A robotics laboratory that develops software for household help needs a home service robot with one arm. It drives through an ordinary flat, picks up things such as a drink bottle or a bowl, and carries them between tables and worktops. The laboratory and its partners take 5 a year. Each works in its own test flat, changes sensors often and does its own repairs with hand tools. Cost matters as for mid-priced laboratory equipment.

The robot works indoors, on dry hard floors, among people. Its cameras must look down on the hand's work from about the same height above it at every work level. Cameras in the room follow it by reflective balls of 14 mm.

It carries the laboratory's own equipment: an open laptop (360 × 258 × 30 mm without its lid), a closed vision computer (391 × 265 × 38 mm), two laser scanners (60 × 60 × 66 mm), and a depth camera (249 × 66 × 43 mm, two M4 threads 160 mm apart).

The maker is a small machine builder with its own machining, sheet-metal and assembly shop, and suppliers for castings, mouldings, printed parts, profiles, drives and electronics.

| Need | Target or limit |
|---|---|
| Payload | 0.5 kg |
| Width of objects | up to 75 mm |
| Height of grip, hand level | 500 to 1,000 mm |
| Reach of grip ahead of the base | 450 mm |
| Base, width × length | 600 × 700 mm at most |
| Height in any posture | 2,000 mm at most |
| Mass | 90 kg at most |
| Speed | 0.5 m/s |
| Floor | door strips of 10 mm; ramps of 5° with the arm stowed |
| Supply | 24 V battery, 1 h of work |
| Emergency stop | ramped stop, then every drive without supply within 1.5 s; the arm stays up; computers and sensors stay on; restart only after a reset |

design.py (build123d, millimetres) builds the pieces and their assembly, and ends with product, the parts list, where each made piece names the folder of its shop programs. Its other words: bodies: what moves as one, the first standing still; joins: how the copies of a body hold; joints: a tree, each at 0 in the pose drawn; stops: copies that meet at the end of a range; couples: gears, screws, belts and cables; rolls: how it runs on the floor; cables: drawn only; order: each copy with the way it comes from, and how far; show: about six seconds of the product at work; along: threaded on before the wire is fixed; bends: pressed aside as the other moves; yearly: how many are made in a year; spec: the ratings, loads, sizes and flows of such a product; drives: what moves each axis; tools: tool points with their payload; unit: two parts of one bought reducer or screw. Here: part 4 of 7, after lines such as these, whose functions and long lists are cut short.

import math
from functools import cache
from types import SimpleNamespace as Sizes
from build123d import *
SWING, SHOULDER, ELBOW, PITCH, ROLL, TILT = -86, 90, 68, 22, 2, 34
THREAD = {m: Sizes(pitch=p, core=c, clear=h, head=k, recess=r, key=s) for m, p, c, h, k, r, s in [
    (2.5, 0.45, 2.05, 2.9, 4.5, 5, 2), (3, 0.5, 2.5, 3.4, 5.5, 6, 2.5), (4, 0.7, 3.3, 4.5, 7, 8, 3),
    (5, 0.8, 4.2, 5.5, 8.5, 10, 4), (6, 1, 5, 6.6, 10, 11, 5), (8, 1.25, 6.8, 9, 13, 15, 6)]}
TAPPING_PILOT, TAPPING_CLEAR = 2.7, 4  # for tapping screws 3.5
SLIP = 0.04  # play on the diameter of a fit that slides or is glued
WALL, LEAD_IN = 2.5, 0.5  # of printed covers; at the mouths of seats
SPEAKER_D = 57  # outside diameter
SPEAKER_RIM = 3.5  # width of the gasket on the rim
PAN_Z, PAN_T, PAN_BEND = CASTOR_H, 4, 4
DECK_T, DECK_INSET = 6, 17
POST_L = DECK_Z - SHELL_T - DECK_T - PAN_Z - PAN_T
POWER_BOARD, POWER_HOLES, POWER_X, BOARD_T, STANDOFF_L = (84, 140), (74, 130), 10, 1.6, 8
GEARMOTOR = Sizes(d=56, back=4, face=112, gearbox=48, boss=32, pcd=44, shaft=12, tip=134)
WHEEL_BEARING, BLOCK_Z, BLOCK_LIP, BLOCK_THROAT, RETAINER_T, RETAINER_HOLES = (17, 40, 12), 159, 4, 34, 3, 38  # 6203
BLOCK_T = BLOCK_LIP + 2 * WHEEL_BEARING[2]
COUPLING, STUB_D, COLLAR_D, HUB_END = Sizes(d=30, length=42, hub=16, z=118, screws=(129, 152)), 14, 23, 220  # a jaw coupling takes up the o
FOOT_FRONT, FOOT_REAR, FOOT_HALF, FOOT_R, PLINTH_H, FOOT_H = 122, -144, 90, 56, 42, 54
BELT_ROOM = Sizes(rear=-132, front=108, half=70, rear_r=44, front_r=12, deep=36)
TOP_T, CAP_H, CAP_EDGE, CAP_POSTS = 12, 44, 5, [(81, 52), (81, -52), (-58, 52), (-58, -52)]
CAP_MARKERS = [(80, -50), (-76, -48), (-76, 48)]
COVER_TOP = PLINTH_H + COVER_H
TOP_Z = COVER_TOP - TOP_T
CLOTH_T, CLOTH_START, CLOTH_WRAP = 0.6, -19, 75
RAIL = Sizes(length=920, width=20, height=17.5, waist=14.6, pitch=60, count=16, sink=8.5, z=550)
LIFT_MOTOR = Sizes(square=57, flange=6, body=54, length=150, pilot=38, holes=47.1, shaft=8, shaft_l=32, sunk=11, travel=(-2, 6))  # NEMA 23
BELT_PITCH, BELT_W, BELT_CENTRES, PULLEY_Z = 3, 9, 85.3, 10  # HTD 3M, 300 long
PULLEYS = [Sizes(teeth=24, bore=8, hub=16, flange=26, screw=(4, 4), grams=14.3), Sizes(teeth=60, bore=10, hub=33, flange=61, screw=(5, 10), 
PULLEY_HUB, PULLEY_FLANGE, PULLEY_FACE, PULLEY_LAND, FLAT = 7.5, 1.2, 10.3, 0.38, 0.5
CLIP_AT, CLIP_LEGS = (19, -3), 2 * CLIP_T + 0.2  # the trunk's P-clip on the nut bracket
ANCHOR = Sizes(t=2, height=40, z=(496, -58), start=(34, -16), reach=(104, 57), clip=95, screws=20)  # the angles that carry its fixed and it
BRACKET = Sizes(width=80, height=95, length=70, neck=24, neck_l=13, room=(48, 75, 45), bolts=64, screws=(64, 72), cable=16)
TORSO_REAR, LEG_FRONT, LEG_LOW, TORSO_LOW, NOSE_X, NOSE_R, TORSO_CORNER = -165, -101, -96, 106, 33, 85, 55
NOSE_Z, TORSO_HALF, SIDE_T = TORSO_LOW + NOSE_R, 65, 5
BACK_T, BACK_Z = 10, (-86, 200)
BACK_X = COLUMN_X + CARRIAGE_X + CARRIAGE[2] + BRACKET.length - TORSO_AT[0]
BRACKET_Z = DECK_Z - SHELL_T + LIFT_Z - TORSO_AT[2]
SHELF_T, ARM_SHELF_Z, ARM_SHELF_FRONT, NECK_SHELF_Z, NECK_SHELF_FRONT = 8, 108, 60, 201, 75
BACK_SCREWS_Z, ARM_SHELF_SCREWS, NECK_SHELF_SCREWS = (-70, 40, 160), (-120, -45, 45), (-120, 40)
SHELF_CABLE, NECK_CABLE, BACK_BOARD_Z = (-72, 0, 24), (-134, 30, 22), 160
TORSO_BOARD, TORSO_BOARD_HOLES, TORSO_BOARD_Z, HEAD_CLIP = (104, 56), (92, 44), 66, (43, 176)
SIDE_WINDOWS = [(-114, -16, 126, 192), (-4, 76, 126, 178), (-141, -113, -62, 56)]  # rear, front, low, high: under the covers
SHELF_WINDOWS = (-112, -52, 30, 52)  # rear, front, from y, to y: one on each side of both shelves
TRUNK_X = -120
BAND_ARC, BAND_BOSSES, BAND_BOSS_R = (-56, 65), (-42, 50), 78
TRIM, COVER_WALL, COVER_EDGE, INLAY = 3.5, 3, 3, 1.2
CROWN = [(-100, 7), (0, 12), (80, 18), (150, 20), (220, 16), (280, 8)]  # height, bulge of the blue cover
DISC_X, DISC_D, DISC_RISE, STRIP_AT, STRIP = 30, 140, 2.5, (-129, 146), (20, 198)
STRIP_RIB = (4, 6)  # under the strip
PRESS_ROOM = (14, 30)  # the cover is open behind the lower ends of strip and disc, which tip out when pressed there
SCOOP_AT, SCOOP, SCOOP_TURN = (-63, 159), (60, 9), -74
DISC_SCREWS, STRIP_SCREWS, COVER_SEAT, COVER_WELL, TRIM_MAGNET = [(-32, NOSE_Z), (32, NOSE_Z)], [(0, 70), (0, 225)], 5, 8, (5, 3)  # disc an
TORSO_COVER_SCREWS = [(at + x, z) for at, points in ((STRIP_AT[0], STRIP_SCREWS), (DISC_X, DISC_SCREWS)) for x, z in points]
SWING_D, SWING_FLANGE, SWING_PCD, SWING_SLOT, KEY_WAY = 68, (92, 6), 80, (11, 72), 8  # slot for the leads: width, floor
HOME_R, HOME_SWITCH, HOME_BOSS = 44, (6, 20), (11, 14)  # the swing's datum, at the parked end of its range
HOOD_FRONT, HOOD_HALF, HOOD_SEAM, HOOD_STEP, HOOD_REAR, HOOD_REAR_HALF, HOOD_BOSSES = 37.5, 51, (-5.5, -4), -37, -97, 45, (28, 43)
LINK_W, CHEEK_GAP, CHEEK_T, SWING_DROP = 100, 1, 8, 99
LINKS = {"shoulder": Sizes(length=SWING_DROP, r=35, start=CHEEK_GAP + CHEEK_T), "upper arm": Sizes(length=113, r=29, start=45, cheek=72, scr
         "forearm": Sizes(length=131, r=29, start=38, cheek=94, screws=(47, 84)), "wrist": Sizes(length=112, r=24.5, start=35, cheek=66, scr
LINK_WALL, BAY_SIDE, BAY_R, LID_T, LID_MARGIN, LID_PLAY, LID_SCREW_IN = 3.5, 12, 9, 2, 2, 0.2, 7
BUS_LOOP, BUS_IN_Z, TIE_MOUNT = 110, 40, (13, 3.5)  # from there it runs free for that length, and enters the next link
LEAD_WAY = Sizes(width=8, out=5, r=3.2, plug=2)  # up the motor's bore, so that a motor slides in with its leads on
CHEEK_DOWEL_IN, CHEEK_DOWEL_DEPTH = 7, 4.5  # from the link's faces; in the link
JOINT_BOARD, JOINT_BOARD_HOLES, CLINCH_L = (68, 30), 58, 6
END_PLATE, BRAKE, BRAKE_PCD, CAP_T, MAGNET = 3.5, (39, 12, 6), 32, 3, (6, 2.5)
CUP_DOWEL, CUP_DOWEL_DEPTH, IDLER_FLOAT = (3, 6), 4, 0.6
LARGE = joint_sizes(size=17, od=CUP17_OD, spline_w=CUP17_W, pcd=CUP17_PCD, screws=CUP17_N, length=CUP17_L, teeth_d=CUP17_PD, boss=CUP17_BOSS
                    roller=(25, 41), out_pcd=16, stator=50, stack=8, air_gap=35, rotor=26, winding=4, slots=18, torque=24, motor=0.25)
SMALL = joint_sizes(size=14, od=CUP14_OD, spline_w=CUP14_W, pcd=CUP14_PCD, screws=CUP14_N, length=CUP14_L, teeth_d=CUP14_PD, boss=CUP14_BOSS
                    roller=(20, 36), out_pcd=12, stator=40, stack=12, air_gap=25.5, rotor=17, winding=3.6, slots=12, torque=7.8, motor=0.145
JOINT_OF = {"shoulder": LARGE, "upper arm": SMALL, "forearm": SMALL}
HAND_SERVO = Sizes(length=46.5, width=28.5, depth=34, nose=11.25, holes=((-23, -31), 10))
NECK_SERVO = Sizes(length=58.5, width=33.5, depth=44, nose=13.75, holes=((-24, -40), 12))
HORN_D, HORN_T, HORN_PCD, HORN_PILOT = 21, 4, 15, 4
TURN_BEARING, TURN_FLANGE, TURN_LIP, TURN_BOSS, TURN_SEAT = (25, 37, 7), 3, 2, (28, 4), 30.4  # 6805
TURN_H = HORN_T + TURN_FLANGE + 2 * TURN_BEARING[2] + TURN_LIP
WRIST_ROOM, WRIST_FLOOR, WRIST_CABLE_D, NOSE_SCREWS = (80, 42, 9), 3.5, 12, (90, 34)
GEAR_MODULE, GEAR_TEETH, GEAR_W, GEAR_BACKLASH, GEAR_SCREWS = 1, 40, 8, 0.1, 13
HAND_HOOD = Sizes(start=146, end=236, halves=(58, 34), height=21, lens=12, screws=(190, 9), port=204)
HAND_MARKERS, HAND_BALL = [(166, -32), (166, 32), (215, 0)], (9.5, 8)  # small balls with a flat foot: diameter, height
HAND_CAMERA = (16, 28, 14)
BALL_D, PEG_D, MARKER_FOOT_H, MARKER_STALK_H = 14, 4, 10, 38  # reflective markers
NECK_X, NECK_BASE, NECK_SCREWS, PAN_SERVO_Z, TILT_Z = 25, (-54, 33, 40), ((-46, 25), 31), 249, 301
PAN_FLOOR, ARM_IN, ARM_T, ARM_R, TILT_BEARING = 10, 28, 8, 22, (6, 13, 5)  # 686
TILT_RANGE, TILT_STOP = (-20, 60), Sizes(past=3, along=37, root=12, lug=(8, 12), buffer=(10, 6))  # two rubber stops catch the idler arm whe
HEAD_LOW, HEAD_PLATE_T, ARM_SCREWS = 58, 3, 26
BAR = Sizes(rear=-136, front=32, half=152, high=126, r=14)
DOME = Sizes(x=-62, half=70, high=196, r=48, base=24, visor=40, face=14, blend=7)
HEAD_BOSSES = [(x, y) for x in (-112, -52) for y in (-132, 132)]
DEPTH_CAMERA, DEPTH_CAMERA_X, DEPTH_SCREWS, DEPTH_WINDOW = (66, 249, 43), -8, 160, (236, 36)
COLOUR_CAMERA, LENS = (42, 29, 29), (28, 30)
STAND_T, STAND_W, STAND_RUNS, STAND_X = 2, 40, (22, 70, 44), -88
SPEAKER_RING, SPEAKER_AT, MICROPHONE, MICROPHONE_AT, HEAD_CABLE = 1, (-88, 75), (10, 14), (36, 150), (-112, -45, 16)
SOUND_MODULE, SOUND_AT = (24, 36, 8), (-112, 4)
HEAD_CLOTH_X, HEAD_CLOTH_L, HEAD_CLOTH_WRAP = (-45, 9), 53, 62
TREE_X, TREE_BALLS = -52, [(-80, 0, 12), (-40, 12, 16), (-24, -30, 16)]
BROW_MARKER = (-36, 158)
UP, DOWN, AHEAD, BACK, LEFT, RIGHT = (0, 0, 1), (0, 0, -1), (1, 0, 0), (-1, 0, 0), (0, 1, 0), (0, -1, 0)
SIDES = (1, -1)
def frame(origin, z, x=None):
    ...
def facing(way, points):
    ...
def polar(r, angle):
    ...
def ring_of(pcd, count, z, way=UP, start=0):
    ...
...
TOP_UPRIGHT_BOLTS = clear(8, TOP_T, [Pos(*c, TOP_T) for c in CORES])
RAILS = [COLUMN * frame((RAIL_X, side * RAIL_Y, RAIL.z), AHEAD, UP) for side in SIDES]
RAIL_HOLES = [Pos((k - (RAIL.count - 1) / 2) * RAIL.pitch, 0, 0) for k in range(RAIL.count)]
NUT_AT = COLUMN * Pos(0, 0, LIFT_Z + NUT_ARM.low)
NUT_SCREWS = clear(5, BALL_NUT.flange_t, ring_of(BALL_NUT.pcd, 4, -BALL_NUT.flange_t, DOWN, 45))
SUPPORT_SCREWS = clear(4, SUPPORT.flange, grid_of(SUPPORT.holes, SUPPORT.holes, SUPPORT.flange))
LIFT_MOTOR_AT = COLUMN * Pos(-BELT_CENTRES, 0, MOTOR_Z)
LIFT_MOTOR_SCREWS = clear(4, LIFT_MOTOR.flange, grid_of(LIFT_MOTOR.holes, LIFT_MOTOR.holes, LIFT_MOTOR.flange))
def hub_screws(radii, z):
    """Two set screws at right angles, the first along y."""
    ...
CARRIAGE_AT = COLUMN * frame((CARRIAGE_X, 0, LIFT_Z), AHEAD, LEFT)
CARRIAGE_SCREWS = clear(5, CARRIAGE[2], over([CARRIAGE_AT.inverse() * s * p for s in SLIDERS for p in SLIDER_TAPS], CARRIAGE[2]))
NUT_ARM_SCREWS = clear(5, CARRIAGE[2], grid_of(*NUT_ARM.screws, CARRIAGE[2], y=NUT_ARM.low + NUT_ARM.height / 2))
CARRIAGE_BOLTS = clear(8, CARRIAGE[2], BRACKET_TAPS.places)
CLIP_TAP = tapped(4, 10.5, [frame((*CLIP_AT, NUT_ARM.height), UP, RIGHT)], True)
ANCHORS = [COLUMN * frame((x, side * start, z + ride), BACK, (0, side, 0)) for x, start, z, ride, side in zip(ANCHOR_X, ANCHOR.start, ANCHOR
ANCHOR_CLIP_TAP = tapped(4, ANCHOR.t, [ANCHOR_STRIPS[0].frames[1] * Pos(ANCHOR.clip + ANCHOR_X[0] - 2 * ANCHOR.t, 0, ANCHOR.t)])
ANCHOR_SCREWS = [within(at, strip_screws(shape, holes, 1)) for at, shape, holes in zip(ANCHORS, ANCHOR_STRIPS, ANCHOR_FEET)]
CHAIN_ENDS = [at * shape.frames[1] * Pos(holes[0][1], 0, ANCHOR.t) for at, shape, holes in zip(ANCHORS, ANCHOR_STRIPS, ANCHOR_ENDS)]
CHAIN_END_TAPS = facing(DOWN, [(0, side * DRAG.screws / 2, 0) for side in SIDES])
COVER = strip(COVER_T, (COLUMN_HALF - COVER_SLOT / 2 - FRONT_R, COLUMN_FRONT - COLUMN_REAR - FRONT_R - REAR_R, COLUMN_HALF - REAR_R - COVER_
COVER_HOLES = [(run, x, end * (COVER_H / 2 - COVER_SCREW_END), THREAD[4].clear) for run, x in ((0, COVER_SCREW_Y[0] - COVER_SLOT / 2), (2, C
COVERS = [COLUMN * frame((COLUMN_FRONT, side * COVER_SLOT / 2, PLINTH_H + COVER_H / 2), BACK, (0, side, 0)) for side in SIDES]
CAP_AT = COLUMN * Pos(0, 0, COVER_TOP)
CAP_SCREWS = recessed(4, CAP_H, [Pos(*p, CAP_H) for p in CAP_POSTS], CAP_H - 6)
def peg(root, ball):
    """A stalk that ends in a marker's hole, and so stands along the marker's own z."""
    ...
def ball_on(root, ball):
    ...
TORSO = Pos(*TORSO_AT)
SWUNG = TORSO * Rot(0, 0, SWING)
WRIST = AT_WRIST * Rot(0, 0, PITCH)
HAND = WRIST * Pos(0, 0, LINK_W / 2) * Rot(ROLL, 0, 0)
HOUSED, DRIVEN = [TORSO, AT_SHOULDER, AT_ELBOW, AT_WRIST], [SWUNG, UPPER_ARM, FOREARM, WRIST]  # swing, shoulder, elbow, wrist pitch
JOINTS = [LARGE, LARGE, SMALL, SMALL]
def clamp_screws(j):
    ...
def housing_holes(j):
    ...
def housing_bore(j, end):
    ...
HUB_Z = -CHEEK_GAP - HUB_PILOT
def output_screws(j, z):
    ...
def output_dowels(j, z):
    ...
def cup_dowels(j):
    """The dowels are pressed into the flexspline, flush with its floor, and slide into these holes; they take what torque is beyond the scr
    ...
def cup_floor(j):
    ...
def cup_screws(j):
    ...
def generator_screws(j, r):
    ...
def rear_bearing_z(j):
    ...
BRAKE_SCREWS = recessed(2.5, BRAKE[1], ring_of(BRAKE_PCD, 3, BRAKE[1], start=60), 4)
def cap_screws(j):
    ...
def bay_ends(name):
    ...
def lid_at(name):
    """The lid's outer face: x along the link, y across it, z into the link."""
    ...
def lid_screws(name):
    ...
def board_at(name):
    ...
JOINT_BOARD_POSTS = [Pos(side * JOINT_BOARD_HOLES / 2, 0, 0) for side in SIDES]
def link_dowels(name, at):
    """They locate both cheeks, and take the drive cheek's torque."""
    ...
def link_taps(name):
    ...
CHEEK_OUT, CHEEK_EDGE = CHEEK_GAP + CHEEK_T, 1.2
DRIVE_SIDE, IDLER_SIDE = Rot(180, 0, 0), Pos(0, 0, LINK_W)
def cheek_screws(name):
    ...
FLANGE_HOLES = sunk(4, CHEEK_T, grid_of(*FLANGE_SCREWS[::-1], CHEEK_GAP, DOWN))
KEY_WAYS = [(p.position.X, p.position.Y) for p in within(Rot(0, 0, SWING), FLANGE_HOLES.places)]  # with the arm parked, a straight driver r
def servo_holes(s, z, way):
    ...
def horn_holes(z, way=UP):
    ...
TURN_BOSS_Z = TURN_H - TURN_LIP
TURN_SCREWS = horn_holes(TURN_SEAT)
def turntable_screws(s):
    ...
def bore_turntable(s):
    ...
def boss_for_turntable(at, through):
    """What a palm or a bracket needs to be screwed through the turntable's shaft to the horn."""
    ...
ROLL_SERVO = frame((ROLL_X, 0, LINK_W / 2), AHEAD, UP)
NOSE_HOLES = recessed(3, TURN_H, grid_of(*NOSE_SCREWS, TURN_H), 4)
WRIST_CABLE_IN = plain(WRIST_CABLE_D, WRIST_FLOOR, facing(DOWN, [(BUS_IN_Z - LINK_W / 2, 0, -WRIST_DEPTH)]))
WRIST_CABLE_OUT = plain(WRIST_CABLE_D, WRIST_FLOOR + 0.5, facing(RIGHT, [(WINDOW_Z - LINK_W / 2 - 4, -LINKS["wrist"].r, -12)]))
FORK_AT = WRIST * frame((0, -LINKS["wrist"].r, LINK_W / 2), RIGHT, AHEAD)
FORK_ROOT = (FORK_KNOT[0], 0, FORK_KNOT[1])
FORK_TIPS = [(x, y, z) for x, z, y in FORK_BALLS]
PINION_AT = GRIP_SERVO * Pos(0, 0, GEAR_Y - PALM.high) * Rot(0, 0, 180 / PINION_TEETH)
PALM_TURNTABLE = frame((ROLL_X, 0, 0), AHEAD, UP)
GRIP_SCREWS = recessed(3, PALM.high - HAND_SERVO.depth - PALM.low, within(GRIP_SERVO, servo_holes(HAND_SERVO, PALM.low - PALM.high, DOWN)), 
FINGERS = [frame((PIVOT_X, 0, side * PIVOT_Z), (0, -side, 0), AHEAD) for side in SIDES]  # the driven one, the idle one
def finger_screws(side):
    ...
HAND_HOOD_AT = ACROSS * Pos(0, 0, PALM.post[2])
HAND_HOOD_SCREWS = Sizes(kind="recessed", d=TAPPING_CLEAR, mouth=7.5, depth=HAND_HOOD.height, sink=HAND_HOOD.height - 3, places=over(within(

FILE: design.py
def make_hand_camera():
    length, width, height = HAND_CAMERA
    with BuildPart() as camera:
        block((-length - 1, -1), (-width / 2, width / 2), (-height, 0))
        z = WALL - HAND_HOOD.height / 2
        rod((-1, 0, z), (-0.2, 0, z), HAND_HOOD.lens - 2)
    return camera.part


# ---- Torso frame
def torso_outline(inward=0):
    """The P of the torso's side; x as in the torso, y up."""
    rear, leg, low, under, top, r = TORSO_REAR + inward, LEG_FRONT - inward, LEG_LOW + inward, TORSO_LOW + inward, NOSE_Z + NOSE_R - inward, NOSE_R - inward
    with BuildSketch() as sketch:
        add(outline((rear, low, 8 - inward), (leg, low, 8 - inward), (leg, under, 6 + inward), (NOSE_X, under), (NOSE_X, top), (rear, top, TORSO_CORNER - inward)))
        with Locations((NOSE_X, NOSE_Z)):
            Circle(r)
    return sketch.face()


def side_of(side, y):
    """A side's frame: z points outward, and x forward on the right, backward on the left."""
    return TORSO * frame((0, side * y, 0), (0, side, 0), (-side, 0, 0))


def handed(side, points, z):
    return [Pos(-side * x, y, z) for x, y in points]


BACK_AT = TORSO * frame((BACK_X, 0, 0), AHEAD, LEFT)
ARM_SHELF_AT, NECK_SHELF_AT = TORSO * Pos(0, 0, ARM_SHELF_Z), TORSO * Pos(0, 0, NECK_SHELF_Z)
FRAME_POINTS = [(BACK_X + BACK_T / 2, z) for z in BACK_SCREWS_Z] + [(x, ARM_SHELF_Z + SHELF_T / 2) for x in ARM_SHELF_SCREWS] + [(x, NECK_SHELF_Z + SHELF_T / 2) for x in NECK_SHELF_SCREWS]
BAND_POINTS = [(NOSE_X + x, NOSE_Z + z) for x, z in (polar(BAND_BOSS_R, a) for a in BAND_BOSSES)]


def side_plate_holes(side):
    return [sunk(4, SIDE_T, handed(side, FRAME_POINTS + BAND_POINTS, SIDE_T)), tapped(3, SIDE_T, handed(side, TORSO_COVER_SCREWS, SIDE_T))]


def side_outline(side, inward=0):
    return torso_outline(inward) if side < 0 else Rot(0, 180, 0) * torso_outline(inward)


def side_windows(side):
    return [oblong(*sorted((-side * rear, -side * front)), (high - low) / 2, 10, y=(high + low) / 2) for rear, front, low, high in SIDE_WINDOWS]


def make_framed(face, t, windows, *holes):
    with BuildPart() as part:
        prism(face, 0, t)
        for window in windows:
            prism(window, 0, t, Mode.SUBTRACT)
        drill(*holes)
    return part.part


def make_side_plate(side):
    return make_framed(side_outline(side), SIDE_T, side_windows(side), *side_plate_holes(side))


def shelf_taps(xs):
    return tapped(4, 13, [frame((x, side * TORSO_HALF, SHELF_T / 2), (0, side, 0)) for x in xs for side in SIDES], True)


BACK_OUTLINE = oblong(-TORSO_HALF, TORSO_HALF, (BACK_Z[1] - BACK_Z[0]) / 2, 0, y=sum(BACK_Z) / 2)
BACK_TAPS = tapped(4, 13, [frame((side * TORSO_HALF, z, BACK_T / 2), (side, 0, 0)) for z in BACK_SCREWS_Z for side in SIDES], True)
BACK_BOLTS = clear(6, BACK_T, grid_of(*BRACKET.screws, BACK_T, y=BRACKET_Z))
BACK_WINDOWS = [oblong(-18, 18, 26, 10, y=BRACKET_Z), oblong(-38, 38, 24, 10, y=TORSO_BOARD_Z)]
TORSO_BOARD_POSTS = grid_of(*TORSO_BOARD_HOLES, 0)
BACK_BOARD_TAPS = tapped(3, BACK_T, within(Pos(0, BACK_BOARD_Z, BACK_T), JOINT_BOARD_POSTS) + within(Pos(0, TORSO_BOARD_Z, BACK_T), TORSO_BOARD_POSTS))
BACK_CLIP_TAP = tapped(4, BACK_T, [frame((*HEAD_CLIP, 0), DOWN, BACK)])
CLIPS = [ANCHORS[0] * ANCHOR_CLIP_TAP.places[0], NUT_AT * CLIP_TAP.places[0], BACK_AT * BACK_CLIP_TAP.places[0]]  # each on its screw, with x toward the cable
SHELF_OPENINGS = [oblong(*SHELF_WINDOWS[:2], (SHELF_WINDOWS[3] - SHELF_WINDOWS[2]) / 2, 8, y=side * sum(SHELF_WINDOWS[2:]) / 2) for side in SIDES]
SWING_TAPS = tapped(5, SHELF_T, ring_of(SWING_PCD, 4, SHELF_T))
HOOD_POINTS = [(end * HOOD_BOSSES[0], side * HOOD_BOSSES[1]) for end in SIDES for side in SIDES]
HOOD_SCREWS = plain(TAPPING_CLEAR, SHELF_T, [Pos(*p, SHELF_T) for p in HOOD_POINTS])
ARM_SHELF_OUTLINE, NECK_SHELF_OUTLINE = oblong(BACK_X + BACK_T, ARM_SHELF_FRONT, TORSO_HALF, 0), oblong(BACK_X, NECK_SHELF_FRONT, TORSO_HALF, 0)
ARM_SHELF_CUTS = [plain(SWING_D + 0.4, SHELF_T, [Pos(0, 0, SHELF_T)]), plain(SHELF_CABLE[2], SHELF_T, [Pos(*SHELF_CABLE[:2], SHELF_T), Pos(TRUNK_X, 0, SHELF_T)]), plain(KEY_WAY, SHELF_T, [Pos(*p, SHELF_T) for p in KEY_WAYS])]
NECK_BOLTS = clear(4, SHELF_T, facing(DOWN, [(NECK_X + x, side * NECK_SCREWS[1], 0) for x in NECK_SCREWS[0] for side in SIDES]))
NECK_ROOM = oblong(NECK_SERVO.nose - NECK_SERVO.length - 4, TURN_BEARING[1] / 2 + 4, TURN_BEARING[1] / 2 + 4, 7)
NECK_SHELF_CABLE = plain(NECK_CABLE[2], SHELF_T, [Pos(*NECK_CABLE[:2], SHELF_T), Pos(SHELF_CABLE[0], 0, SHELF_T)])


def make_back_plate():
    return make_framed(BACK_OUTLINE, BACK_T, BACK_WINDOWS, BACK_TAPS, BACK_BOLTS, BACK_BOARD_TAPS, BACK_CLIP_TAP)


def make_torso_board():
    return make_plate(oblong(-TORSO_BOARD[0] / 2, TORSO_BOARD[0] / 2, TORSO_BOARD[1] / 2, 3), BOARD_T, plain(3.2, BOARD_T, lifted(TORSO_BOARD_POSTS, BOARD_T)))


def make_arm_shelf():
    return make_framed(ARM_SHELF_OUTLINE, SHELF_T, SHELF_OPENINGS, *ARM_SHELF_CUTS, SWING_TAPS, HOOD_SCREWS, shelf_taps(ARM_SHELF_SCREWS))


def make_neck_shelf():
    return make_framed(NECK_SHELF_OUTLINE, SHELF_T, [Pos(NECK_X, 0) * NECK_ROOM, *SHELF_OPENINGS], NECK_BOLTS, NECK_SHELF_CABLE, shelf_taps(NECK_SHELF_SCREWS))


BAND_AT = TORSO * Pos(NOSE_X, 0, NOSE_Z) * Rot(90, 0, 0)
BAND_INSERTS = [frame((*polar(BAND_BOSS_R, a), side * TORSO_HALF), (0, 0, side)) for a in BAND_BOSSES for side in SIDES]


def make_nose_band():
    with BuildPart() as band:
        with BuildSketch(Plane.XZ.rotated((0, 0, BAND_ARC[0]))):
            with Locations((NOSE_R - 1 - WALL / 2, 0)):
                Rectangle(WALL, 2 * TORSO_HALF)
        revolve(axis=Axis.Z, revolution_arc=BAND_ARC[1] - BAND_ARC[0])
        for angle in BAND_BOSSES:
            disc(11, -TORSO_HALF, TORSO_HALF, *polar(BAND_BOSS_R, angle))
        drill(*insert_holes(4, 8, BAND_INSERTS))
    return band.part


# ---- Torso covers
@cache
def crown(rise):
    """All that lies under the blue covers' bulge, raised by so much."""
    top = Edge.make_spline([(0, z, bulge + rise) for z, bulge in CROWN])
    rim = [top @ 1, (0, CROWN[-1][0], -10), (0, CROWN[0][0], -10), top @ 0]
    with BuildPart() as under:
        extrude(Pos(-200, 0, 0) * Face(Wire([top, *[Edge.make_line(a, b) for a, b in zip(rim, rim[1:])]])), amount=400, dir=AHEAD)
    return under.part


def skin(face, low, high):
    """The layer over an outline between two heights above the bulge."""
    with BuildPart() as layer:
        prism(face, 0, 40)
        add(crown(high), mode=Mode.INTERSECT)
        if low is not None:
            add(crown(low), mode=Mode.SUBTRACT)
    return layer.part


def cover_screws(side):
    return Sizes(kind="recessed", d=THREAD[3].clear, mouth=COVER_WELL, depth=30, sink=30 - COVER_SEAT, places=handed(side, TORSO_COVER_SCREWS, 30))


MAGNET_Z = COVER_SEAT + 3  # on the screws' heads


def magnet_stubs(points):
    for x, y in points:
        add(skin(Face(Wire.make_circle(COVER_WELL / 2 - 0.3, Plane((x, y, 0)))), None, 0))
        disc(COVER_WELL, 0, MAGNET_Z + 0.3, x, y, Mode.SUBTRACT)
        disc(TRIM_MAGNET[0] + 0.2, 0, MAGNET_Z + TRIM_MAGNET[1], x, y, Mode.SUBTRACT)


def disc_outline(play=0):
    return Face(Wire.make_circle(DISC_D / 2 + play, Plane((0, NOSE_Z, 0))))


def strip_outline(play=0):
    return oblong(-STRIP[0] / 2 - play, STRIP[0] / 2 + play, STRIP[1] / 2 + play, 1.5, y=STRIP_AT[1])


def strip_rib(play=0):
    (_, low), (_, high) = STRIP_SCREWS
    return skin(oblong(-STRIP_RIB[0] / 2 - play, STRIP_RIB[0] / 2 + play, (high - low) / 2, 0, y=(high + low) / 2), -INLAY - STRIP_RIB[1] - play, 0)


@cache
def right_cover():
    with BuildPart() as cover:
        add(skin(torso_outline(TRIM), None, 0))
        fillet(cover.faces().filter_by(GeomType.EXTRUSION).sort_by(SortBy.AREA)[-1].edges(), COVER_EDGE)
        add(skin(torso_outline(TRIM + COVER_WALL), None, -COVER_WALL), mode=Mode.SUBTRACT)
        for x, y in TORSO_COVER_SCREWS:
            add(skin(Face(Wire.make_circle(COVER_WELL / 2 + WALL, Plane((x, y, 0)))), None, -COVER_WALL / 2))
        add(skin(Pos(DISC_X, 0) * disc_outline(0.6), -INLAY, 5), mode=Mode.SUBTRACT)
        add(skin(Pos(STRIP_AT[0], 0) * strip_outline(0.3), -INLAY, 5), mode=Mode.SUBTRACT)
        add(skin(Pos(*SCOOP_AT) * Rot(0, 0, SCOOP_TURN) * oblong(-SCOOP[0] / 2, SCOOP[0] / 2, SCOOP[1] / 2, SCOOP[1] / 2 - 0.1), -INLAY, 5), mode=Mode.SUBTRACT)
        add(Pos(STRIP_AT[0], 0) * strip_rib(0.3), mode=Mode.SUBTRACT)
        prism(Pos(STRIP_AT[0], 0) * strip_outline(-0.5) & oblong(TORSO_REAR, 0, PRESS_ROOM[0], 0, y=STRIP_AT[1] - STRIP[1] / 2), 0, 40, Mode.SUBTRACT)
        prism(Pos(DISC_X, 0) * disc_outline(-0.5) & oblong(DISC_X - DISC_D, DISC_X + DISC_D, PRESS_ROOM[1], 0, y=NOSE_Z - DISC_D / 2), 0, 40, Mode.SUBTRACT)
        drill(cover_screws(-1))
    return cover.part


def make_torso_cover(side):
    with BuildPart() as cover:
        add(right_cover())
        if side > 0:
            mirror(about=Plane.YZ, mode=Mode.REPLACE)
    return cover.part


def make_side_disc():
    with BuildPart() as cap:
        add(skin(disc_outline(), -INLAY, DISC_RISE))
        fillet(cap.faces().filter_by(GeomType.EXTRUSION).sort_by(Axis.Z)[-1].edges(), DISC_RISE)
        magnet_stubs(DISC_SCREWS)
    return cap.part


def make_trim_strip():
    with BuildPart() as trim:
        add(skin(strip_outline(), -INLAY, 0.6))
        add(strip_rib())
        magnet_stubs(STRIP_SCREWS)
    return trim.part


# ---- Swing joint's housing and covers
SWING_TOP = ARM_SHELF_Z + SHELF_T
SWING_HOUSING = turned(0, [(SWING_D, SWING_TOP), (SWING_FLANGE[0], SWING_TOP + SWING_FLANGE[1])], [*housing_bore(LARGE, LINK_W - CAP_T), (LARGE.od + 2, SWING_TOP + SWING_FLANGE[1])])
SWING_SCREWS = clear(5, SWING_FLANGE[1], ring_of(SWING_PCD, 4, SWING_HOUSING.end))
SWING_LEADS = slot(SWING_SLOT[0] / 2 - SWING_D / 2 - 1.5, 0, SWING_SLOT[0])  # the leads lie in it, and leave at the top
HOME_AT = TORSO * Pos(-HOME_R, 0, CHEEK_GAP)
SWING_COVER_CABLE = (-68, 0, 14)  # x, y, diameter


def make_swing_housing():
    with BuildPart() as housing:
        turn(SWING_HOUSING)
        drill(housing_holes(LARGE), SWING_SCREWS)
        prism(SWING_LEADS, SWING_SLOT[1], SWING_HOUSING.end, Mode.SUBTRACT)
        for x, y in KEY_WAYS:
            disc(KEY_WAY, SWING_TOP, SWING_HOUSING.end, x, y, Mode.SUBTRACT)
    return housing.part


def make_swing_cover(front):
    def plan(wall, past):
        if front:
            return oblong(HOOD_SEAM[1] - past, HOOD_FRONT - wall, HOOD_HALF - wall, 0, 6 - wall)
        half = [(HOOD_REAR + wall, HOOD_REAR_HALF - wall, 36 - wall), (HOOD_STEP + wall, HOOD_REAR_HALF - wall), (HOOD_STEP + wall, HOOD_HALF - wall, 4 - wall), (HOOD_SEAM[0] + past, HOOD_HALF - wall)]
        return outline(*[(x, -y, *r) for x, y, *r in half], *half[::-1])
    points = [p for p in HOOD_POINTS if (p[0] > 0) == front]
    with BuildPart() as cover:
        prism(plan(0, 0), CHEEK_GAP, ARM_SHELF_Z)
        prism(plan(WALL, 1), CHEEK_GAP + WALL, ARM_SHELF_Z, Mode.SUBTRACT)
        disc(SWING_D + 1, 0, ARM_SHELF_Z, mode=Mode.SUBTRACT)
        if front:
            block((HOOD_SEAM[1], 0), (-SWING_D / 2 - 0.5, SWING_D / 2 + 0.5), (0, 10), Mode.SUBTRACT)
        else:
            disc(SWING_COVER_CABLE[2], 0, 10, *SWING_COVER_CABLE[:2], Mode.SUBTRACT)
            disc(HOME_BOSS[0], CHEEK_GAP, HOME_BOSS[1], -HOME_R)
            disc(HOME_SWITCH[0] + 0.2, 0, HOME_BOSS[1], -HOME_R, mode=Mode.SUBTRACT)
        for x, y in points:
            disc(13, ARM_SHELF_Z - 16, ARM_SHELF_Z, x, y)
        drill(plain(TAPPING_PILOT, 13, [Pos(*p, ARM_SHELF_Z) for p in points]))
    return cover.part


# ---- Neck; z from the pan servo's face
NECK = TORSO * Pos(NECK_X, 0, PAN_SERVO_Z)
NECK_LOW = NECK_SHELF_Z + SHELF_T - PAN_SERVO_Z
NECK_OUTLINE = oblong(*NECK_BASE, 8)
NECK_TAPS = tapped(4, 10, [NECK.inverse() * NECK_SHELF_AT * p * Pos(0, 0, -SHELF_T) for p in NECK_BOLTS.places], True)
TILT_UP = TILT_Z - PAN_SERVO_Z
TILT_SERVO = frame((0, HORN_T - ARM_IN, TILT_UP), RIGHT, AHEAD)
WALL_Y = HORN_T - ARM_IN + NECK_SERVO.depth
TILT_SERVO_SCREWS = recessed(3, ARM_IN - 1 - WALL_Y, within(TILT_SERVO, servo_holes(NECK_SERVO, HORN_T + 1 - 2 * ARM_IN, DOWN)), 3.4)
TILT_PIN = frame((0, WALL_Y + 1, TILT_UP), LEFT)
TILT_PIN_HOLE = reamed(TILT_BEARING[0], ARM_IN - WALL_Y, facing(LEFT, [(0, ARM_IN, TILT_UP)]))
HEAD = NECK * Pos(0, 0, TILT_UP) * Rot(0, TILT, 0)
TILT_STOPS = [(Pos(0, 0, TILT_UP) * Rot(0, end + side * TILT_STOP.past, 0), side) for end, side in zip(TILT_RANGE[::-1], SIDES)]
TILT_BUFFERS = [NECK * at * frame((side * (ARM_R + TILT_STOP.buffer[1]), ARM_IN + ARM_T / 2, TILT_STOP.along), (side, 0, 0)) for at, side in TILT_STOPS]


def make_neck_base():
    with BuildPart() as base:
        prism(NECK_OUTLINE, NECK_LOW, TURN_H)
        prism(NECK_ROOM, NECK_LOW, 0, Mode.SUBTRACT)
        bore_turntable(NECK_SERVO)
        drill(NECK_TAPS)
    return base.part


def make_pan_bracket():
    floor, rear, front = TURN_BOSS_Z + TURN_BOSS[1], NECK_SERVO.nose - NECK_SERVO.length - 2, 16
    with BuildPart() as bracket:
        prism(outline((rear, -20, 5), (front, -20, 8), (front, ARM_IN - 1), (rear, ARM_IN - 1)), floor, floor + PAN_FLOOR)
        prism(outline((rear, floor), (front, floor), (front, TILT_UP + 17, 14), (rear, TILT_UP + 17, 4)), 1 - ARM_IN, -WALL_Y, at=Plane.XZ.location)
        rod((0, WALL_Y, TILT_UP), (0, ARM_IN, TILT_UP), 8.2)
        face, (thick, wide), along = ARM_R + TILT_STOP.buffer[1], TILT_STOP.lug, TILT_STOP.along
        for at, side in TILT_STOPS:  # a web from the wall, and the lug on it
            with Locations(at):
                block((side * thick, side * (face + thick)), (WALL_Y, ARM_IN - 1), (TILT_STOP.root, along + wide / 2))
                block((side * face, side * (face + thick)), (WALL_Y, ARM_IN + ARM_T + 1), (along - wide / 2, along + wide / 2))
        low, high = [(TILT_STOPS[0][0] * Pos(x, 0, z)).position for x, z in ((face + thick, TILT_STOP.root), (thick, along + wide / 2))]
        prism(outline((front, floor), (low.X, low.Z), (high.X, high.Z), (0, TILT_UP)), 1 - ARM_IN, -WALL_Y, at=Plane.XZ.location)  # a gusset roots the front web in the wall
        boss_for_turntable(Location(), floor + PAN_FLOOR)
        drill(TILT_SERVO_SCREWS, TILT_PIN_HOLE)
    return bracket.part


TILT_ARMS = [HEAD * frame((0, side * ARM_IN, 0), (0, side, 0), UP) for side in SIDES]  # idler, driven
TILT_ARM_OUTLINE = tongue(ARM_R, HEAD_LOW)
TILT_ARM_TAPS = tapped(3, 9, facing(AHEAD, [(HEAD_LOW, side * ARM_SCREWS / 2, ARM_T / 2) for side in SIDES]), True)
TILT_ARM_HORN = [recessed(2.5, ARM_T, horn_holes(ARM_T), 3.5), plain(HORN_PILOT + 0.1, ARM_T, [Pos(0, 0, ARM_T)])]
TILT_ARM_SEAT = [reamed(TILT_BEARING[1] + SLIP, TILT_BEARING[2], facing(DOWN, [(0, 0, 0)]), True), plain(TILT_BEARING[1] - 3, ARM_T, facing(DOWN, [(0, 0, 0)]))]


def make_tilt_arm(driven):
    return make_plate(TILT_ARM_OUTLINE, ARM_T, TILT_ARM_TAPS, *(TILT_ARM_HORN if driven else TILT_ARM_SEAT))


# ---- Head
HEAD_PLATE_AT = HEAD * Pos(0, 0, HEAD_LOW)
HEAD_FLOOR = HEAD_LOW + HEAD_PLATE_T
HEAD_PLATE_OUTLINE = oblong(BAR.rear + 7, BAR.front - 7, BAR.half - 7, BAR.r - 5)
HEAD_ARM_SCREWS = sunk(3, HEAD_PLATE_T, grid_of(ARM_SCREWS, 2 * ARM_IN + ARM_T, HEAD_PLATE_T))
HEAD_HOOD_SCREWS = plain(TAPPING_CLEAR, HEAD_PLATE_T, facing(DOWN, [(*p, 0) for p in HEAD_BOSSES]))
DEPTH_HOLES = clear(4, HEAD_PLATE_T, facing(DOWN, [(DEPTH_CAMERA_X, side * DEPTH_SCREWS / 2, 0) for side in SIDES]))
STAND = strip(STAND_T, STAND_RUNS, [(90, STAND_T), (-90, STAND_T)])
STAND_HOLES = [(0, 9, side * 12, THREAD[3].clear) for side in SIDES] + [(2, x, 0, THREAD[3].clear) for x in (14, 34)]
STAND_AT = Pos(STAND_X, 0, HEAD_PLATE_T)
STAND_TAPS = tapped(3, HEAD_PLATE_T, over(within(STAND_AT, strip_screws(STAND, STAND_HOLES[:2], 1)), HEAD_PLATE_T))
HEAD_PLATE_CUTS = [plain(HEAD_CABLE[2], HEAD_PLATE_T, [Pos(*HEAD_CABLE[:2], HEAD_PLATE_T)]), plain(7, HEAD_PLATE_T, within(Pos(*SPEAKER_AT), ring_of(41, 12, HEAD_PLATE_T) + ring_of(21, 6, HEAD_PLATE_T) + [Pos(0, 0, HEAD_PLATE_T)]))]
HEAD_PLATE_WINDOW = oblong(-112, -60, 24, 10, y=-90)
COLOUR_CAMERA_AT = STAND_AT * STAND.frames[2] * Pos(24, 0, STAND_T)
LENS_Z = HEAD_LOW + COLOUR_CAMERA_AT.position.Z + COLOUR_CAMERA[2] / 2
MICROPHONE_PLACE = frame((DOME.face, *MICROPHONE_AT), AHEAD)


def make_head_plate():
    with BuildPart() as plate:
        prism(HEAD_PLATE_OUTLINE, 0, HEAD_PLATE_T)
        prism(HEAD_PLATE_WINDOW, 0, HEAD_PLATE_T, Mode.SUBTRACT)
        drill(HEAD_ARM_SCREWS, HEAD_HOOD_SCREWS, DEPTH_HOLES, STAND_TAPS, *HEAD_PLATE_CUTS)
    return plate.part


def make_camera_stand():
    return make_strip(STAND, STAND_W, STAND_HOLES)


def bar_body(wall):
    with BuildPart() as bar:
        prism(oblong(BAR.rear + wall, BAR.front - wall, BAR.half - wall, BAR.r - wall), HEAD_LOW - 2 + wall, BAR.high - wall)
        fillet(bar.edges().group_by(Axis.Z)[-1], BAR.r - 3 - wall)
        fillet(bar.edges().group_by(Axis.Z)[0], 6 - wall)
    return bar.part


def dome_body(wall, front):
    half, high, low = DOME.half - wall, DOME.high - wall, BAR.high - 12
    with BuildPart() as dome:
        revolve(Plane.YZ.offset(DOME.x) * outline((0, low), (half, low), (half, high, DOME.r - wall), (0, high)), Axis((DOME.x, 0, 0), UP), 180)
        prism(outline((-half, low), (half, low), (half, high, DOME.r - wall), (-half, high, DOME.r - wall)), DOME.x, front, at=Plane.YZ.location)
    return dome.part


def make_head_hood():
    slant = outline((DOME.base, BAR.high + 4), (BAR.front - 8, BAR.high - 14), (2 * DOME.visor, BAR.high - 14), (2 * DOME.visor, DOME.high + 1), (DOME.visor, DOME.high + 1))
    with BuildPart() as visor:
        add(dome_body(0, DOME.visor))
        block((DOME.base, DOME.visor), (-BAR.half, BAR.half), (BAR.high, DOME.high), Mode.INTERSECT)
        prism(slant, -BAR.half, BAR.half, Mode.SUBTRACT, Plane.XZ.location)
    with BuildPart() as hood:
        add(bar_body(0))
        add(dome_body(0, DOME.base))
        fillet([e for e in hood.edges(Select.NEW) if e.center().X < DOME.base - 0.1], DOME.blend)  # the dome flows into the bar
        add(visor.part)
        with BuildPart(mode=Mode.SUBTRACT):  # the face lies back under the visor
            add(dome_body(WALL, 2 * DOME.visor))
            block((DOME.face, 2 * DOME.visor), (-BAR.half, BAR.half), (BAR.high, DOME.high), Mode.INTERSECT)
        add(bar_body(WALL), mode=Mode.SUBTRACT)
        add(dome_body(WALL, DOME.face - WALL), mode=Mode.SUBTRACT)
        prism(oblong(BAR.rear + 6.5, BAR.front - 6.5, BAR.half - 6.5, BAR.r - 5), HEAD_LOW - 3, HEAD_FLOOR, Mode.SUBTRACT)
        for x, y in HEAD_BOSSES:
            disc(10, HEAD_FLOOR, BAR.high - 1, x, y)
        window = oblong(-DEPTH_WINDOW[0] / 2, DEPTH_WINDOW[0] / 2, DEPTH_WINDOW[1] / 2, 8, y=HEAD_FLOOR + DEPTH_CAMERA[2] / 2 + 2)
        prism(window, BAR.front - 2 * WALL, BAR.front, Mode.SUBTRACT, Plane.YZ.location)
        drill(plain(TAPPING_PILOT, 12, facing(DOWN, [(*p, HEAD_FLOOR) for p in HEAD_BOSSES])), plain(LENS[0], WALL, facing(AHEAD, [(DOME.face, 0, LENS_Z)])), plain(MICROPHONE[0], WALL, [MICROPHONE_PLACE]))
    return hood.part


def make_depth_camera():
    length, width, height = DEPTH_CAMERA
    with BuildPart() as camera:
        prism(oblong(-length / 2, length / 2, width / 2, 3), 0, height)
        tap_bought(4, 8, facing(DOWN, [(0, side * DEPTH_SCREWS / 2, 0) for side in SIDES]))
        drill(plain(18, 2, facing(AHEAD, [(length / 2, y, height / 2) for y in (-92, -40, 10)])))
    return camera.part


COLOUR_CAMERA_TAPS = facing(DOWN, [(side * 10, 0, 0) for side in SIDES])


def make_colour_camera():
    length, width, height = COLOUR_CAMERA
    with BuildPart() as camera:
        prism(oblong(-length / 2, length / 2, width / 2, 2), 0, height)
        rod((length / 2, 0, height / 2), (length / 2 + LENS[1] - 6, 0, height / 2), LENS[0] - 2)
        tap_bought(3, 6, COLOUR_CAMERA_TAPS)
    return camera.part


SPEAKER_PLACE = HEAD_PLATE_AT * frame((*SPEAKER_AT, HEAD_PLATE_T + SPEAKER_RING), DOWN, BACK)
SPEAKER_RING_OUTLINE, SPEAKER_OPENING = Face(Wire.make_circle(SPEAKER_D / 2)), plain(SPEAKER_D - 2 * SPEAKER_RIM, SPEAKER_RING, [Pos(0, 0, SPEAKER_RING)])

def make_speaker_ring():
    """It leaves room for the cone's stroke."""
    return make_plate(SPEAKER_RING_OUTLINE, SPEAKER_RING, SPEAKER_OPENING)


def make_sound_module():
    return make_plate(oblong(-SOUND_MODULE[0] / 2, SOUND_MODULE[0] / 2, SOUND_MODULE[1] / 2, 2), SOUND_MODULE[2])


def make_microphone():
    return make_turned(turned(-WALL - 2, [(MICROPHONE[0] - 0.4, 0), (MICROPHONE[0] + 3, MICROPHONE[1] - WALL - 2)], edge=0.6))


DOME_FLAT = 2 * (DOME.half - DOME.r)
HEAD_CLOTH = strip(CLOTH_T, (1, DOME_FLAT, 1), [(-HEAD_CLOTH_WRAP, DOME.r)] * 2)
HEAD_CLOTH_SIDE = 1 + math.radians(HEAD_CLOTH_WRAP) * (DOME.r + CLOTH_T / 2)
HEAD_CLOTH_ROWS = [(0.5, 2, 8), (HEAD_CLOTH_SIDE - 14, -HEAD_CLOTH_L / 2, HEAD_CLOTH_L / 2), (HEAD_CLOTH_SIDE + DOME_FLAT + 14, -HEAD_CLOTH_L / 2, HEAD_CLOTH_L / 2), (2 * HEAD_CLOTH_SIDE + DOME_FLAT - 0.5, 2, 8)]
HEAD_CLOTHS = [HEAD * frame((x, DOME_FLAT / 2, DOME.high), UP, RIGHT) * HEAD_CLOTH.frames[1].inverse() for x in HEAD_CLOTH_X]
TREE_AT, TREE_ROOT = HEAD * Pos(TREE_X, 0, DOME.high + CLOTH_T), (0, 0, 5)


def make_head_cloth():
    return make_cloth(HEAD_CLOTH, HEAD_CLOTH_ROWS)


def make_marker_tree():
    with BuildPart() as tree:
        turn(turned(0, [(24, 2), (11, 9)], edge=0.5))
        for tip in TREE_BALLS:
            peg(TREE_ROOT, tip)
    return tree.part


# ---- Fasteners: size and places; each place is the face that the head bears on, and looks out of the hole
def seated(holes):
    return lifted(holes.places, -holes.sink)


def of_joints(frames, places):
    return [f * p for f, j in zip(frames, JOINTS) for p in places(j)]


def pulley_screws(at, p):
    """The first bears on the shaft's flat."""
    r = p.bore / 2 + p.screw[1]
    return within(at, hub_screws((r - FLAT, r), PULLEY_HUB / 2))


PITCHED = list(zip(("upper arm", "forearm", "wrist"), DRIVEN[1:]))
LIDS = {name: at * lid_at(name) for name, at in zip(JOINT_OF, HOUSED[1:])}
LID_BOARDS = [at * board_at(name) for name, at in LIDS.items()]
BACK_BOARD = BACK_AT * Pos(0, BACK_BOARD_Z, BACK_T)
JOINT_BOARDS = lifted([BACK_BOARD], STANDOFF_L) + lifted(LID_BOARDS, CLINCH_L)
TORSO_BOARD_SEAT = BACK_AT * Pos(0, TORSO_BOARD_Z, BACK_T)
TORSO_BOARD_AT = TORSO_BOARD_SEAT * Pos(0, 0, STANDOFF_L)
LINK_GROMMETS = [at * link_taps(name)[-1].places[0] * Pos(0, 0, -LINK_WALL) for name, at in zip(("upper arm", "forearm"), HOUSED[2:])]
TIE_MOUNTS = ([at * frame((bay_ends(name)[0] + 16, LINKS[name].r - LINK_WALL, LINK_W / 2), RIGHT, AHEAD) for name, at in zip(JOINT_OF, HOUSED[1:])]
              + [WRIST * frame((LINKS["wrist"].start + WRIST_FLOOR, 0, BUS_IN_Z + 20), AHEAD, LEFT)])
LEAD_PLUGS = [at * Pos(-j.od / 2, 0, LINK_W - LEAD_WAY.plug) for at, j in zip(HOUSED[1:], JOINTS[1:])]
SCREW_PULLEY, MOTOR_PULLEY = COLUMN * Pos(0, 0, PULLEY_Z), COLUMN * Pos(-BELT_CENTRES, 0, PULLEY_Z)
SCREW_BRAKE = COLUMN * Pos(0, 0, COVER_TOP)
SIDE_PLATES, TORSO_COVERS = [[side_of(side, y) for side in SIDES] for y in (TORSO_HALF, TORSO_HALF + SIDE_T)]
WRIST_FACE, PALM_FACE, TILT_HORN = WRIST * ROLL_SERVO, HAND * PALM_TURNTABLE, HEAD * frame((0, HORN_T - ARM_IN, 0), RIGHT, UP)
WRIST_GROMMETS = within(WRIST_FACE, lifted(WRIST_CABLE_IN.places + WRIST_CABLE_OUT.places, -WRIST_FLOOR))
LIFT_MOTOR_WASHERS = within(LIFT_MOTOR_AT, flipped(LIFT_MOTOR_SCREWS.places, LIFT_MOTOR.flange + MOTOR_Z - BELT_ROOM.deep))
TURNTABLES, HOOD_ON_HAND = [PALM_FACE, NECK], HAND * HAND_HOOD_AT
FASTENERS = {
    "Gear motor screw": ("ISO4762 M5x20", at_each(lifted(DRIVES, GEARMOTOR.face), MOTOR_SCREWS.places)),
    "Retainer screw": ("ISO4762 M4x10", at_each(lifted(DRIVES, BLOCK_Z + BLOCK_T), RETAINER_SCREWS.places)),
    "Shaft set screw": ("ISO4026 M4x8", at_each(DRIVES, facing(RIGHT, [(0, -d / 2 - 8, z) for (d, _), z in zip(COUPLED, COUPLING.screws)]))),
    "Wheel screw": ("ISO4762 M8x16", lifted(DRIVES, HUB_END + 2)),
    "Tie screw": ("ISO4762 M6x16", within(TIE_AT, TIE_HOLES.places)),
    "Drive screw": ("ISO4762 M6x16", DRIVE_SCREWS),
    "Castor screw": ("ISO4762 M8x20", over(within(CASTOR_AT, CASTOR_BOLTS), PAN_TOP)),
    "Post screw": ("ISO4762 M6x16", flipped(POSTS, PAN_T)),
    "Deck screw": ("ISO10642 M6x16", lifted(POSTS, POST_L + DECK_T)),
    "Strap screw": ("ISO7380 M4x6", STRAP_SCREWS + CLEAT_SCREWS),
    "Box screw": ("ISO4762 M4x8", BOX_SCREWS),
    "Power board screw": ("ISO7380 M3x6", lifted(POWER_POSTS, STANDOFF_L + BOARD_T)),
    "Scanner screw": ("ISO4762 M3x16", within(SCANNERS[0], seated(SCANNER_SCREWS))),
    "Tail scanner screw": ("ISO4762 M3x12", within(SCANNERS[1], seated(SCANNER_SCREWS))),
    "Shell screw": ("ISO7380 M4x8", SHELL_BOLTS),
    "Holder screw": ("ISO7380 M4x10", HOLDER_BOLTS),
    "Cradle screw": ("ISO10642 M4x16", within(CRADLE_AT, CRADLE_HOLES.places)),
    "Foot screw": ("ISO4762 M6x45", within(COLUMN, seated(FOOT_BOLTS))),
    "Foot dowel": ("ISO2338 6x16", within(COLUMN, lifted(FOOT_DOWELS.places, -FOOT_DOWELS.depth))),
    "Upright foot screw": ("ISO4762 M8x35", within(COLUMN, FOOT_UPRIGHT_BOLTS.places)),
    "Upright top screw": ("ISO4762 M8x30", within(COLUMN * Pos(0, 0, TOP_Z), TOP_UPRIGHT_BOLTS.places)),
    "Rail screw": ("ISO4762 M5x20", at_each(RAILS, lifted(RAIL_HOLES, RAIL.height - RAIL.sink))),
    "Support screw": ("ISO4762 M4x20", within(COLUMN * Pos(0, 0, FOOT_H), SUPPORT_SCREWS.places)),
    "Lift motor screw": ("ISO4762 M4x20", within(LIFT_MOTOR_AT, LIFT_MOTOR_SCREWS.places)),
    "Motor pulley screw": ("ISO4026 M4x4", pulley_screws(MOTOR_PULLEY, PULLEYS[0])),
    "Spindle pulley screw": ("ISO4026 M5x10", pulley_screws(SCREW_PULLEY, PULLEYS[1])),
    "Clip screw": ("ISO7380 M4x12", lifted(CLIPS[1:], CLIP_LEGS + 0.8)),
    "Riser clip screw": ("ISO7380 M4x6", lifted(CLIPS[:1], CLIP_LEGS + 0.8)),
    "Fixed anchor screw": ("ISO7380 M4x12", ANCHOR_SCREWS[0]),
    "Riding anchor screw": ("ISO7380 M4x10", ANCHOR_SCREWS[1]),
    "Chain end screw": ("ISO7380 M3x5", at_each(CHAIN_ENDS, lifted(CHAIN_END_TAPS, ANCHOR.t))),
    "Spindle brake screw": ("ISO4762 M2.5x12", within(SCREW_BRAKE, seated(BRAKE_SCREWS))),
    "Carriage screw": ("ISO4762 M5x16", within(CARRIAGE_AT, lifted(CARRIAGE_SCREWS.places, 1))),
    "Nut bracket screw": ("ISO4762 M5x20", within(CARRIAGE_AT, NUT_ARM_SCREWS.places)),
    "Ball nut screw": ("ISO4762 M5x20", within(NUT_AT, NUT_SCREWS.places)),
    "Bracket screw": ("ISO4762 M8x25", within(CARRIAGE_AT, CARRIAGE_BOLTS.places)),
    "Column cover screw": ("ISO7380 M4x8", at_each(COVERS, strip_screws(COVER, COVER_HOLES, 0))),
    "Cap screw": ("ISO4762 M4x16", within(CAP_AT, seated(CAP_SCREWS))),
    "Back plate screw": ("ISO4762 M6x20", within(BACK_AT, BACK_BOLTS.places)),
    "Side plate screw": ("ISO10642 M4x16", [at * p for at, side in zip(SIDE_PLATES, SIDES) for p in side_plate_holes(side)[0].places]),
    "Torso cover screw": ("ISO4762 M3x10", [at * p for at, side in zip(TORSO_COVERS, SIDES) for p in seated(cover_screws(side))]),
    "Swing housing screw": ("ISO4762 M5x12", within(TORSO, SWING_SCREWS.places)),
    "Swing cover screw": ("TAPPING 3.5x19", within(ARM_SHELF_AT, HOOD_SCREWS.places)),
    "Housing screw 17": ("ISO4762 M3x50", at_each(HOUSED[:2], seated(clamp_screws(LARGE)))),
    "Housing screw 14": ("ISO4762 M3x50", at_each(HOUSED[2:], seated(clamp_screws(SMALL)))),
    "Cup screw": ("ISO4762 M3x10", of_joints(DRIVEN, lambda j: cup_screws(j).places)),
    "Cup dowel": ("ISO2338 3x6", of_joints(DRIVEN, lambda j: lifted(cup_dowels(j).places, cup_floor(j) - CUP_DOWEL[1]))),
    "Generator screw": ("ISO7380 M3x6", of_joints(HOUSED, lambda j: facing(DOWN, [(0, 0, j.seat - 0.8)]))),
    "Brake screw": ("ISO4762 M2.5x12", of_joints(HOUSED, lambda j: lifted(seated(BRAKE_SCREWS), j.brake_z))),
    "Generator set screw": ("ISO4026 M3x4", of_joints(HOUSED, lambda j: generator_screws(j, j.shaft / 2 - SLIP / 4 + 4))),
    "Motor cap screw": ("ISO10642 M2.5x25", of_joints(HOUSED, lambda j: cap_screws(j).places)),
    "Hub screw": ("ISO10642 M4x12", of_joints(DRIVEN, lambda j: output_screws(j, -CHEEK_OUT))),
    "Hub dowel": ("ISO2338 4x8", of_joints(DRIVEN, lambda j: output_dowels(j, HUB_Z + 4.8))),
    "Flange screw": ("ISO10642 M4x16", within(SWUNG * DRIVE_SIDE, FLANGE_HOLES.places)),
    "Cheek screw": ("ISO10642 M4x16", [at * side * p for name, at in PITCHED for side in (DRIVE_SIDE, IDLER_SIDE) for p in cheek_screws(name).places]),
    "Cheek dowel": ("ISO2338 4x8", [p for name, at in PITCHED for p in lifted(link_dowels(name, at).places, -CHEEK_DOWEL_DEPTH)]),
    "Lid screw": ("ISO10642 M3x8", [at * p for name, at in LIDS.items() for p in lid_screws(name).places]),
    "Joint board screw": ("ISO7380 M3x6", at_each(lifted(JOINT_BOARDS, BOARD_T), JOINT_BOARD_POSTS)),
    "Torso board screw": ("ISO7380 M3x6", within(TORSO_BOARD_AT, lifted(TORSO_BOARD_POSTS, BOARD_T))),
    "Wrist nose screw": ("ISO4762 M3x25", within(WRIST_FACE, seated(NOSE_HOLES))),
    "Turntable servo screw": ("ISO4762 M3x25", within(WRIST_FACE, seated(turntable_screws(HAND_SERVO))) + within(NECK, seated(turntable_screws(NECK_SERVO)))),
    "Turntable screw": ("ISO4762 M2.5x30", at_each(TURNTABLES, TURN_SCREWS)),
    "Grip servo screw": ("ISO4762 M3x12", within(HAND, seated(GRIP_SCREWS))),
    "Pinion screw": ("ISO7380 M3x6", lifted([HAND * PINION_AT], GEAR_W)),
    "Horn screw": ("ISO4762 M2.5x8", within(TILT_ARMS[1], seated(TILT_ARM_HORN[0]))),
    "Finger screw": ("ISO10642 M3x12", [HAND * at * p for at, side in zip(FINGERS, SIDES) for p in finger_screws(side).places]),
    "Hand hood screw": ("TAPPING 3.5x13", within(HOOD_ON_HAND, seated(HAND_HOOD_SCREWS))),
    "Neck screw": ("ISO4762 M4x16", within(NECK_SHELF_AT, NECK_BOLTS.places)),
    "Tilt servo screw": ("ISO4762 M3x10", within(NECK, seated(TILT_SERVO_SCREWS))),
    "Head plate screw": ("ISO10642 M3x10", within(HEAD_PLATE_AT, HEAD_ARM_SCREWS.places)),
    "Depth camera screw": ("ISO7380 M4x10", within(HEAD_PLATE_AT, DEPTH_HOLES.places)),
    "Stand screw": ("ISO7380 M3x6", within(HEAD_PLATE_AT * STAND_AT, strip_screws(STAND, STAND_HOLES[:2], 1))),
    "Colour camera screw": ("ISO7380 M3x6", within(HEAD_PLATE_AT * STAND_AT, strip_screws(STAND, STAND_HOLES[2:], 0))),
    "Head hood screw": ("TAPPING 3.5x13", within(HEAD_PLATE_AT, HEAD_HOOD_SCREWS.places)),
}
MARKER_FEET = within(CAP_AT, [Pos(x, y, CAP_H) for x, y in CAP_MARKERS])
HAND_BALLS = within(HOOD_ON_HAND, [Pos(x, y, HAND_HOOD.height) for x, y in HAND_MARKERS])
BROW_AT = HEAD * frame((DOME.face, *BROW_MARKER), AHEAD)
BALLS = lifted(MARKER_FEET, MARKER_FOOT_H) + [TREE_AT * ball_on(TREE_ROOT, tip) for tip in TREE_BALLS] + [FORK_AT * ball_on(FORK_ROOT, tip) for tip in FORK_TIPS] + lifted([BROW_AT], MARKER_STALK_H)


def fasteners(name):
    size, places = FASTENERS[name]
    return [place * make_fastener(size) for place in places]


def copies(part, places):
    return [place * part for place in places]


def on_seats(frames, j, angle=0):
    return at_each(frames, [Pos(0, 0, j.seat) * Rot(0, 0, angle)])


def in_joints(frames, z):
    return [at * Pos(0, 0, z(j)) for at, j in zip(frames, JOINTS)]


WHEEL_BEARINGS = at_each(DRIVES, [Pos(0, 0, BLOCK_Z + BLOCK_LIP + k * WHEEL_BEARING[2]) for k in (0, 1)])
ROTOR_BEARINGS = of_joints(HOUSED, lambda j: [Pos(0, 0, j.bearing_z), Pos(0, 0, rear_bearing_z(j))])

if __name__ == "__main__":
    assembly = Compound(children=[
        PAN_AT * make_chassis_pan(),  # Chassis pan-1
        *copies(make_motor_bracket(), lifted(DRIVES, GEARMOTOR.face)),  # Motor bracket
